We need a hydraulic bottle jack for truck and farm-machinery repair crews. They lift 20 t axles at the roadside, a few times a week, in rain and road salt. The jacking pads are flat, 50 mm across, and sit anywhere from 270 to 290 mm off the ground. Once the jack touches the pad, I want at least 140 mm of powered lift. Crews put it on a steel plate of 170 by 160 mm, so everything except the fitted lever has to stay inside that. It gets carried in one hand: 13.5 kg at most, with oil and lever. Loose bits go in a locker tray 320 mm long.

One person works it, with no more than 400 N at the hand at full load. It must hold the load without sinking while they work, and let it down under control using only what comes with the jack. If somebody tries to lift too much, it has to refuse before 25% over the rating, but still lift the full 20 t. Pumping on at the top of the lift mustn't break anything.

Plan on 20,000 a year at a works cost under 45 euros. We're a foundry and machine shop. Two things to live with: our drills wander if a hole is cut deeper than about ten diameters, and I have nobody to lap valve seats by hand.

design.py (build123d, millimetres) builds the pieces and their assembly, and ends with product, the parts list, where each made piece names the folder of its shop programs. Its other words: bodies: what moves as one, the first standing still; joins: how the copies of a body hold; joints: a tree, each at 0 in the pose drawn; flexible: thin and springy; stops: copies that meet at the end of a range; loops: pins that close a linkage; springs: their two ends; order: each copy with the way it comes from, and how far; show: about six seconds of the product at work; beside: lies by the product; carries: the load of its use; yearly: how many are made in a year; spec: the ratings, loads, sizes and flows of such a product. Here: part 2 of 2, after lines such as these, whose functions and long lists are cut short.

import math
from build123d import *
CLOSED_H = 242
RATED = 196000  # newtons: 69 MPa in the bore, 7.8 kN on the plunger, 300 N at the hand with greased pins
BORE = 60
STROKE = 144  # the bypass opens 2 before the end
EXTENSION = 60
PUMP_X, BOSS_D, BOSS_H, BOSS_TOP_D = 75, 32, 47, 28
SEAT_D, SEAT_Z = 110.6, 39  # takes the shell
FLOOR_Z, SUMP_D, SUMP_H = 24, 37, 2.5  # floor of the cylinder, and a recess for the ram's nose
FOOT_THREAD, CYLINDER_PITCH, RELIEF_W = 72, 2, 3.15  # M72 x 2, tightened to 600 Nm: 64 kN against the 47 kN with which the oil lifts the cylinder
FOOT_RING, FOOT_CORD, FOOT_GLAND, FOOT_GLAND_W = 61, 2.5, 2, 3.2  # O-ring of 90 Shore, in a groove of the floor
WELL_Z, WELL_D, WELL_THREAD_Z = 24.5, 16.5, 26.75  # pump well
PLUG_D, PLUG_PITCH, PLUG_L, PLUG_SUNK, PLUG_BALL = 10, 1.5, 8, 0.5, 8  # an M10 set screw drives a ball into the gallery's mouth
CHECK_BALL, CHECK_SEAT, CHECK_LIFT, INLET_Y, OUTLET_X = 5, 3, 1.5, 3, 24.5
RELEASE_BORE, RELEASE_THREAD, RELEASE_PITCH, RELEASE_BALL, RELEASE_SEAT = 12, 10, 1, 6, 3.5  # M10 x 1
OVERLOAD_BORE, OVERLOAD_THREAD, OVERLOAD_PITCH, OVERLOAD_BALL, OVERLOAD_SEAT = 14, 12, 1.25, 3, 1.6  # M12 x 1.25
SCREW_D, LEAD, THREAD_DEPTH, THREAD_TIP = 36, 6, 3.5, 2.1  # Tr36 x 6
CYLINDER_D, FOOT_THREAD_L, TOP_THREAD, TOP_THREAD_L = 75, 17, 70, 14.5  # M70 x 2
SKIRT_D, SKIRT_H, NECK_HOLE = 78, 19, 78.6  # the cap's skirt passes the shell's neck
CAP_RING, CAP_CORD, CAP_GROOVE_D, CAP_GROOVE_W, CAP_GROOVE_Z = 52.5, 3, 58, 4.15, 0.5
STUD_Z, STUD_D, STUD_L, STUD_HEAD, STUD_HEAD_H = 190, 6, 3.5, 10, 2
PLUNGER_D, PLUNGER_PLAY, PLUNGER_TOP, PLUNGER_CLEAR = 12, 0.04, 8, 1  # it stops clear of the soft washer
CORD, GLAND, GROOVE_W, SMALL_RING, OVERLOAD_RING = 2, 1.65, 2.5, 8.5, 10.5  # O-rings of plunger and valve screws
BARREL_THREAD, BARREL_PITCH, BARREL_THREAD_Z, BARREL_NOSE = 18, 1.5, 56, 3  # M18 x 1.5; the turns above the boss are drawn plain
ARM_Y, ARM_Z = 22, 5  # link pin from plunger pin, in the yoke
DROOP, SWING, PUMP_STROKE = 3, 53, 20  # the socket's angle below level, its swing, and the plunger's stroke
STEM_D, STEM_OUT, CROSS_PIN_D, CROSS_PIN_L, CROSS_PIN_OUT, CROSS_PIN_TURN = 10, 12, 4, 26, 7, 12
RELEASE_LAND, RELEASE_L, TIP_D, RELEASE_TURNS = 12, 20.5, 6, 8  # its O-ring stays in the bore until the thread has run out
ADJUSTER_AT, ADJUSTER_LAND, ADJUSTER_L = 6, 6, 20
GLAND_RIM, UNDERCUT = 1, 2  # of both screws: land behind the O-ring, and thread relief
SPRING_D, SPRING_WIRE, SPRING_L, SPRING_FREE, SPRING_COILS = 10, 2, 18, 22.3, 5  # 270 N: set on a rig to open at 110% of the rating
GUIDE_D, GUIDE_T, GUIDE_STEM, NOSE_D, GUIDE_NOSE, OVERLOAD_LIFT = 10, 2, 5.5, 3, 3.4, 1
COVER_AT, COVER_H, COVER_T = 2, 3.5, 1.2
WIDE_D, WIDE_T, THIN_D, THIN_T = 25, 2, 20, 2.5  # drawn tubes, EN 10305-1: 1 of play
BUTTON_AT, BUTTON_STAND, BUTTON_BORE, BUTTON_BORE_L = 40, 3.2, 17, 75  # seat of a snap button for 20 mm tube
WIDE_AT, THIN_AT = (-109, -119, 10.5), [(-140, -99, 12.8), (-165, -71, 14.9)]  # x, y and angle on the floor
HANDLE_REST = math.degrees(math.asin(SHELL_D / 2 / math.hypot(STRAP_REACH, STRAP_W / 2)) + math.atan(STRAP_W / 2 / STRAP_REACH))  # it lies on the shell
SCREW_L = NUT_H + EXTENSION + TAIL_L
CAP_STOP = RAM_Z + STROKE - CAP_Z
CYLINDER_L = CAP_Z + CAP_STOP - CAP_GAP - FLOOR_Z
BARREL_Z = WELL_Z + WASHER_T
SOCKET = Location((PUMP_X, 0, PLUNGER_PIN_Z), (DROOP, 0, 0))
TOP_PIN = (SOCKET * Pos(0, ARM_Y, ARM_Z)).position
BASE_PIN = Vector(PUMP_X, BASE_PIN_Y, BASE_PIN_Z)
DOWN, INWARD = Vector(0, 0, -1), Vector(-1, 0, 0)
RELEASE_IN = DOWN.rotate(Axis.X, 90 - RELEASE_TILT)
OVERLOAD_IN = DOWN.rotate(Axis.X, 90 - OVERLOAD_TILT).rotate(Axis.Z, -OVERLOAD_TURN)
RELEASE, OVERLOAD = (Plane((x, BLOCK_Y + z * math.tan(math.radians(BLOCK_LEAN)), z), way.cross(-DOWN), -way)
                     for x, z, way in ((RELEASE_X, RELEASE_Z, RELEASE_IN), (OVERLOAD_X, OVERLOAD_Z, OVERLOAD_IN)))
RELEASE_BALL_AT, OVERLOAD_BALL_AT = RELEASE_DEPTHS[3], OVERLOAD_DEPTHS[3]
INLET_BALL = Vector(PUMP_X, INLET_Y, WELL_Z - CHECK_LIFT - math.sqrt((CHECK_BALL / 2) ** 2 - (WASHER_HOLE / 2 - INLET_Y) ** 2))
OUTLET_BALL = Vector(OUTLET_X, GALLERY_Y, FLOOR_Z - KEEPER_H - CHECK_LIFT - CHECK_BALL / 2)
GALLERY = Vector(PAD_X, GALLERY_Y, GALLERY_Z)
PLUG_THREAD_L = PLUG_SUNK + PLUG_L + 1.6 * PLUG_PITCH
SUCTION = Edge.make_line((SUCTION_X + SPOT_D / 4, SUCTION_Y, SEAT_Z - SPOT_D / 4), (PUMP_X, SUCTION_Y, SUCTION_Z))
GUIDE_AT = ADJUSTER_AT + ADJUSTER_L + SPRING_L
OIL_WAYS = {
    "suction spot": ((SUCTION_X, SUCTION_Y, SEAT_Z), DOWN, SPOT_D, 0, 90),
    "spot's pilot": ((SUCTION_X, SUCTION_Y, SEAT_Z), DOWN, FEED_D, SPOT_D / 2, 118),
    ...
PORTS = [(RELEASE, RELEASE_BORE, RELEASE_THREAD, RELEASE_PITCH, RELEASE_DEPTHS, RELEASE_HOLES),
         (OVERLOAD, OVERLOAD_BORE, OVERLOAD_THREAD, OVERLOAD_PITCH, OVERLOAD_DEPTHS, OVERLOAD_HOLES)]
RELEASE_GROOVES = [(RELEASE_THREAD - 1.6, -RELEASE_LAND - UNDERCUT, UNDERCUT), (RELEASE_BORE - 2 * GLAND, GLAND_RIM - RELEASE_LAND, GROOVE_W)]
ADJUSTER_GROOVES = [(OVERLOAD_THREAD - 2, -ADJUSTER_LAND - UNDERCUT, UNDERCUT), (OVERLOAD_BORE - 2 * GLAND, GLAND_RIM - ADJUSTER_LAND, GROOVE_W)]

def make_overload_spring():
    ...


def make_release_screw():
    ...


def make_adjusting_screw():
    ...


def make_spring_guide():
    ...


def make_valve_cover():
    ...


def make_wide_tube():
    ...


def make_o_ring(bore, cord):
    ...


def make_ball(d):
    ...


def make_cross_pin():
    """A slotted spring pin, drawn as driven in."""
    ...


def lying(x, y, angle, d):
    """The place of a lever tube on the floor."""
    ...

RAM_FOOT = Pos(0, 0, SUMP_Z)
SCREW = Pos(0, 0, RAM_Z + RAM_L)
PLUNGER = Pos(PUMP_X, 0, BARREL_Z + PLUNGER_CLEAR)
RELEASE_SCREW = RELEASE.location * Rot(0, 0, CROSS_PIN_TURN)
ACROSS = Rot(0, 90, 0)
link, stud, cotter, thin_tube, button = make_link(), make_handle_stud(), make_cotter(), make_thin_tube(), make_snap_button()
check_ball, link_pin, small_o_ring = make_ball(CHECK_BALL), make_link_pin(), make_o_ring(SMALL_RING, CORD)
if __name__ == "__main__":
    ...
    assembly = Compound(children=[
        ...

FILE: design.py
        RELEASE_SCREW * make_release_screw(),  # Release screw-1
        RELEASE_SCREW * Pos(0, 0, RELEASE_GROOVES[1][1] + GROOVE_W / 2) * small_o_ring,  # Small O-ring-2
        RELEASE_SCREW * Pos(0, 0, CROSS_PIN_OUT) * ACROSS * make_cross_pin(),  # Cross pin-1

        OVERLOAD.location * Pos(0, 0, -OVERLOAD_BALL_AT) * make_ball(OVERLOAD_BALL),  # Overload ball-1
        OVERLOAD.location * Pos(0, 0, -GUIDE_AT) * make_spring_guide(),  # Spring guide-1
        OVERLOAD.location * Pos(0, 0, -GUIDE_AT) * make_overload_spring(),  # Overload spring-1
        OVERLOAD.location * Pos(0, 0, -ADJUSTER_AT) * make_adjusting_screw(),  # Adjusting screw-1
        OVERLOAD.location * Pos(0, 0, ADJUSTER_GROOVES[1][1] + GROOVE_W / 2 - ADJUSTER_AT) * make_o_ring(OVERLOAD_RING, CORD),  # Overload O-ring-1
        OVERLOAD.location * Pos(0, 0, -COVER_AT) * make_valve_cover(),  # Valve cover-1
        lying(*WIDE_AT, WIDE_D) * make_wide_tube(),  # Wide tube-1
        *[lying(*at, THIN_D) * thin_tube for at in THIN_AT],  # Thin tube
        *[lying(*at, THIN_D) * Pos(0, 0, BUTTON_AT) * button for at in THIN_AT],  # Snap button
    ])


def made(folder, material, finish="black paint", **more):
    return {"folder": folder, "material": material, "finish": finish, **more}


def thread(male, d, pitch, start, end):
    return {"male": male, "d": d, "pitch": pitch, "from": start, "to": end}


def on_z(male, d, pitch, z0, z1, x=0):
    return thread(male, d, pitch, (x, 0, z0), (x, 0, z1))


def joint(name, kind, on, moves, at, axis, span, **more):
    return {"name": name, "type": kind, "on": on, "moves": moves, "at": at, "axis": axis, "range": span, **more}


def put(copy, way=(0, 0, 1), travel=60, **more):
    return {"put": copy if isinstance(copy, list) else [copy], "from": way, "travel": travel, **more}


def inside(hole):
    return Vector(OIL_WAYS[hole][0]) + OIL_WAYS[hole][1] * 3

def flow(bar, start, end, bore, **opened):
    return {"of": "hydraulic oil", "bar": bar, "in": start, "out": end, "bore": bore, "open": opened, "shut": dict.fromkeys(opened, 0)}


X, Z = (1, 0, 0), (0, 0, 1)

BAR = round(10 * RATED / (math.pi / 4 * BORE ** 2))
STROKES = [step for k in (1, 2, 3, 4) for step in (
    {"move": {"lever": SWING, "inlet": CHECK_LIFT, "outlet": 0}, "seconds": 0.35},
    {"move": {"lever": 0, "inlet": 0, "outlet": CHECK_LIFT, "lift": 35 * k}, "seconds": 0.5})]

product = {
    "name": "Hydraulic bottle jack, 20 t",
    "yearly": 20000,
    "pieces": {
        "Base": made("base", "ductile iron", threads=[
            on_z(False, FOOT_THREAD, CYLINDER_PITCH, FLOOR_Z + RELIEF_W, SEAT_Z), on_z(False, BARREL_THREAD, BARREL_PITCH, WELL_THREAD_Z, BOSS_H, PUMP_X),
            thread(False, PLUG_D, PLUG_PITCH, GALLERY, GALLERY + INWARD * PLUG_THREAD_L),
            *[thread(False, screw, pitch, port.origin - port.z_dir * depths[0], port.origin - port.z_dir * depths[1]) for port, _, screw, pitch, depths, _ in PORTS]]),
        "Cylinder": made("cylinder", "alloy steel 42CrMo4", "steel", threads=[
            on_z(True, FOOT_THREAD, CYLINDER_PITCH, 0, FOOT_THREAD_L), on_z(True, TOP_THREAD, CYLINDER_PITCH, CYLINDER_L - TOP_THREAD_L, CYLINDER_L)]),
        "Shell": made("shell", "steel DC01"),
        "Cap": made("cap", "ductile iron", threads=[on_z(False, TOP_THREAD, CYLINDER_PITCH, -SKIRT_H, CAP_STOP - RELIEF_W)]),
        "Ram": made("ram", "alloy steel 42CrMo4", "chrome"),  # hardened and tempered to a yield of 900 MPa, like its foot and the cylinder
        "Ram foot": made("ram_foot", "alloy steel 42CrMo4", "steel"),
        "Guide bush": made("guide_bush", "cast iron", "cast iron"),
        "Cup seal": made("cup_seal", "TPU", "#d8c890 plastic"),
        "Extension screw": made("extension_screw", "alloy steel 42CrMo4", "blackened steel"),
        "Lower packing": made("lower_packing", "PA6", "black plastic"),
        "Upper packing": made("upper_packing", "PA6", "black plastic"),
        "Filler plug": made("filler_plug", "rubber NBR", "black rubber"),
        "Carry handle": made("carry_handle", "structural steel S355"),
        "Handle stud": made("handle_stud", "cold-heading steel C10C"),
        "Pump washer": made("pump_washer", "copper", "copper"),
        "Pump barrel": made("pump_barrel", "alloy steel 42CrMo4", threads=[on_z(True, BARREL_THREAD, BARREL_PITCH, BARREL_NOSE, BARREL_THREAD_Z - BARREL_Z)]),
        "Plunger": made("plunger", "alloy steel 42CrMo4", "steel"),
        "Yoke": made("yoke", "structural steel S355"),
        "Sleeve": made("sleeve", "structural steel S355"),
        "Link": made("link", "structural steel S355"),
        "Plunger pin": made("plunger_pin", "bolt steel 23MnB4", "blackened steel"),
        "Link pin": made("link_pin", "bolt steel 23MnB4", "blackened steel"),
        "Ball keeper": made("ball_keeper", "free-cutting steel 11SMnPb30", "steel"),
        "Release screw": made("release_screw", "steel C45", "blackened steel", threads=[on_z(True, RELEASE_THREAD, RELEASE_PITCH, -RELEASE_L, -RELEASE_LAND - UNDERCUT)]),
        "Adjusting screw": made("adjusting_screw", "free-cutting steel 11SMnPb30", "steel", threads=[
            on_z(True, OVERLOAD_THREAD, OVERLOAD_PITCH, -ADJUSTER_L, -ADJUSTER_LAND - UNDERCUT)]),
        "Spring guide": made("spring_guide", "cold-heading steel C10C", "steel"),
        "Overload spring": made("overload_spring", "spring steel", "steel"),
        "Valve cover": made("valve_cover", "TPU", "black plastic"),
        "Wide tube": made("wide_tube", "alloy steel 42CrMo4"),
        "Thin tube": made("thin_tube", "alloy steel 42CrMo4"),
        "Gallery screw": {"bought": f"ISO4026 M{PLUG_D}x{PLUG_L}", "finish": "blackened steel"},
        "Gallery ball": {"bought": f"BALL {PLUG_BALL}"},
        "Cross pin": {"bought": f"slotted spring pin ISO 8752 {CROSS_PIN_D} x {CROSS_PIN_L}, heavy duty", "material": "spring steel", "finish": "blackened steel", "grams": 1.5},
        "Check ball": {"bought": f"BALL {CHECK_BALL}"},
        "Release ball": {"bought": f"BALL {RELEASE_BALL}"},
        "Overload ball": {"bought": f"BALL {OVERLOAD_BALL}"},
        "Cylinder O-ring": {"bought": f"ORING {FOOT_RING}x{FOOT_CORD}", "material": "rubber NBR"},
        "Cap O-ring": {"bought": f"ORING {CAP_RING}x{CAP_CORD}", "material": "rubber NBR"},
        "Small O-ring": {"bought": f"ORING {SMALL_RING}x{CORD}", "material": "rubber NBR"},
        "Overload O-ring": {"bought": f"ORING {OVERLOAD_RING}x{CORD}", "material": "rubber NBR"},
        "Back-up ring": {"bought": "scarf-cut back-up ring 8.7 x 12 x 1.5", "material": "PA6", "finish": "white plastic", "grams": 0.1, "flexible": True},
        "Ram back-up ring": {"bought": "scarf-cut back-up ring 55 x 60 x 2", "material": "PA6", "finish": "white plastic", "grams": 1, "flexible": True},
        "Circlip": {"bought": "shaft circlip DIN 471 35 x 1.5, groove 33 x 1.6", "material": "spring steel", "finish": "blackened steel", "grams": 4, "flexible": True},
        "Stop ring": {"bought": "shaft circlip DIN 471 28 x 1.5, groove 26.6 x 1.6", "material": "spring steel", "finish": "blackened steel", "grams": 2.7, "flexible": True},
        "Cotter": {"bought": "opened split pin ISO1234 2 x 16, in 8 mm pin", "material": "mild steel", "finish": "blackened steel", "grams": 0.4,
                   "flexible": True},  # it goes in straight and is bent open for good
        "Snap button": {"bought": "tube snap button 6 mm, single, for 20 mm tube", "material": "spring steel", "finish": "zinc steel", "grams": 3.7, "flexible": True}},
    "bodies": {
        "frame": ["Base-1"],
        "ram": ["Ram-1", "Ram foot-1", "Guide bush-1", "Ram back-up ring-1", "Cup seal-1", "Circlip-1"],
        "screw": ["Extension screw-1", "Stop ring-1"],
        "plunger": ["Plunger-1", "Small O-ring-1", "Back-up ring-1"],
        "socket": ["Yoke-1", "Sleeve-1", "Plunger pin-1", "Cotter-1"],
        "links": ["Link-1", "Link-2", "Link pin-1", "Link pin-2", "Cotter-2", "Cotter-3"],
        "handle": ["Carry handle-1"],
        "release screw": ["Release screw-1", "Small O-ring-2", "Cross pin-1"],
        "release ball": ["Release ball-1"],
        "inlet ball": ["Check ball-1"],
        "outlet ball": ["Check ball-2"],
        "overload poppet": ["Spring guide-1", "Overload ball-1"]},
    "joins": [
        ["Ram foot-1", "Ram-1", "press"], ["Ball keeper-1", "Base-1", "press"], ["Valve cover-1", "Base-1", "press"], ["Cross pin-1", "Release screw-1", "press"],
        ["Handle stud-1", "Shell-1", "weld"], ["Handle stud-2", "Shell-1", "weld"],  # projection welds, which leave no bead
        ["Sleeve-1", "Yoke-1", "weld"],  # a fillet along each cheek
        ["Filler plug-1", "Shell-1", "snap"], ["Stop ring-1", "Extension screw-1", "snap"],
        ["Snap button-1", "Thin tube-1", "snap"], ["Snap button-2", "Thin tube-2", "snap"]],
    "joints": [
        joint("lift", "slide", "frame", "ram", RAM_FOOT.position, Z, [0, STROKE], holds_by="load"),
        joint("extend", "screw", "ram", "screw", SCREW.position, Z, [0, 360 * EXTENSION / LEAD], pitch=LEAD),
        joint("pump", "slide", "frame", "plunger", PLUNGER.position, Z, [0, PUMP_STROKE]),
        joint("lever", "hinge", "plunger", "socket", SOCKET.position, INWARD, [0, SWING], holds_by="hand"),
        joint("rock", "hinge", "frame", "links", BASE_PIN, X, [-1, 4]),
        joint("carry", "hinge", "frame", "handle", (0, 0, STUD_Z), X, [0, 360 - 2 * HANDLE_REST], holds_by="hand"),
        joint("release", "screw", "frame", "release screw", RELEASE.origin, -RELEASE_IN, [0, 360 * RELEASE_TURNS], pitch=RELEASE_PITCH, comes_out=True),
        joint("bleed", "slide", "frame", "release ball", RELEASE.origin, -RELEASE_IN, [0, RELEASE_PITCH], after={"release": 360}, holds_by="load"),
        joint("inlet", "slide", "frame", "inlet ball", INLET_BALL, Z, [0, CHECK_LIFT], holds_by="load"),
        joint("outlet", "slide", "frame", "outlet ball", OUTLET_BALL, Z, [0, CHECK_LIFT], holds_by="load"),
        joint("overload", "slide", "frame", "overload poppet", OVERLOAD.origin, -OVERLOAD_IN, [0, OVERLOAD_LIFT], holds_by="load")],
    "loops": [{"between": ["links", "socket"], "at": TOP_PIN, "axis": X}],
    "stops": [{"joint": "lift", "at": 0, "between": ["Ram foot-1", "Base-1"]},
              {"joint": "lift", "at": STROKE, "between": ["Guide bush-1", "Cap-1"]},
              {"joint": "extend", "at": 0, "between": ["Extension screw-1", "Ram-1"]},
              {"joint": "extend", "at": 360 * EXTENSION / LEAD, "between": ["Stop ring-1", "Ram-1"]},
              {"joint": "lever", "at": 0, "between": ["Yoke-1", "Pump barrel-1"]},
              {"joint": "lever", "at": SWING, "between": ["Yoke-1", "Pump barrel-1"]},
              {"joint": "carry", "at": 0, "between": ["Carry handle-1", "Shell-1"]}],
    "springs": [{"copy": "Overload spring-1", "from": ["frame", OVERLOAD.origin + OVERLOAD_IN * (GUIDE_AT - SPRING_L)],
                 "to": ["overload poppet", OVERLOAD.origin + OVERLOAD_IN * GUIDE_AT]}],
    "order": [
        put("Base-1"), put("Gallery ball-1", X), put("Gallery screw-1", X),  # with thread locker
        put(["Check ball-1", "Check ball-2"]),  # a ball is first pressed into each of the four seats, to coin its land
        put("Ball keeper-1"), put("Cylinder O-ring-1"), put("Cylinder-1"),  # a stud driver turns it in by its top thread
        {"group": "ram", "steps": [
            put("Ram-1"), put("Extension screw-1", Z, SCREW_L + LEAD, lead=LEAD, at=SCREW.position), put("Stop ring-1", DOWN, 90), put("Ram foot-1", DOWN),
            put("Guide bush-1", DOWN), put("Ram back-up ring-1", DOWN), put("Cup seal-1", DOWN), put("Circlip-1", DOWN)]},
        put("@ram", Z, 200), put("Lower packing-1", Z, 220),
        {"group": "shell", "steps": [put("Shell-1"), put("Carry handle-1", (0, 1, 0), 120), put("Handle stud-1", X), put("Handle stud-2", INWARD)]},
        put("@shell", Z, 220),
        {"group": "cap", "steps": [put("Cap-1"), put("Cap O-ring-1"), put("Upper packing-1", DOWN)]},
        put("@cap"),  # with thread locker
        put("Pump washer-1"), put("Pump barrel-1"),
        put("Release ball-1", -RELEASE_IN),
        {"group": "release", "steps": [put("Release screw-1"), put("Cross pin-1", Plane(RELEASE_SCREW).x_dir), put("Small O-ring-2", RELEASE_IN)]},
        put("@release", -RELEASE_IN),
        put("Overload ball-1", -OVERLOAD_IN), put("Spring guide-1", -OVERLOAD_IN), put("Overload spring-1", -OVERLOAD_IN),  # with the port turned upright
        {"group": "adjuster", "steps": [put("Adjusting screw-1"), put("Overload O-ring-1", OVERLOAD_IN)]},
        put("@adjuster", -OVERLOAD_IN),
        {"group": "plunger", "steps": [put("Plunger-1"), put("Back-up ring-1", DOWN), put("Small O-ring-1", DOWN)]},
        put("@plunger", Z, 80),
        {"group": "socket", "steps": [put("Yoke-1"), put("Sleeve-1")]},
        put("@socket", Z, 100), put("Plunger pin-1", X), put("Cotter-1", (0, 1, 0)), put(["Link-1", "Link-2"], (0, 1, 0)),
        put(["Link pin-1", "Link pin-2"], X), put(["Cotter-2", "Cotter-3"], (0, 1, 0)),  # all three pins are greased
        put("Filler plug-1", (0, 1, 0)),  # oil is first filled up to its hole, and is no piece here
        put("Valve cover-1", -OVERLOAD_IN),  # once the overload valve is set
        put(["Wide tube-1", "Thin tube-1", "Thin tube-2"]),
        *[put(f"Snap button-{k}", Vector(0, -1, 0).rotate(Axis.Z, -at[2])) for k, at in enumerate(THIN_AT, 1)]],
    "beside": ["Wide tube-1", "Thin tube-1", "Thin tube-2", "Snap button-1", "Snap button-2"],
    "show": [{"move": {"extend": 1800}, "seconds": 1.2}, *STROKES, {"move": {"outlet": 0, "release": 180}, "seconds": 0.4},
             {"move": {"bleed": RELEASE_PITCH / 2, "lift": 0}, "seconds": 1.4}],
    "carries": [{"on": ["Extension screw-1"], "newtons": RATED}],
    "spec": {
        "size": [None, None, CLOSED_H],
        "loads": [{"in": "Cylinder-1", "bar": BAR}, {"in": "Pump barrel-1", "bar": BAR},
                  {"joint": "lever", "newton_metres": round(RATED * (PLUNGER_D / BORE) ** 2 * ARM_Y / 1000)}],  # through the lever tube, at both ends of the sleeve
        "flows": [
            flow(1, SUCTION @ 0.2, inside("delivery"), CHECK_SEAT / 2, inlet=CHECK_LIFT),
            flow(BAR, inside("delivery"), inside("release feed"), CHECK_SEAT / 2, outlet=CHECK_LIFT),
            flow(BAR, inside("release feed"), inside("release return"), 0.8, release=360, bleed=RELEASE_PITCH),
            flow(BAR, inside("delivery"), inside("overload return"), 0.8, overload=OVERLOAD_LIFT)]},
}
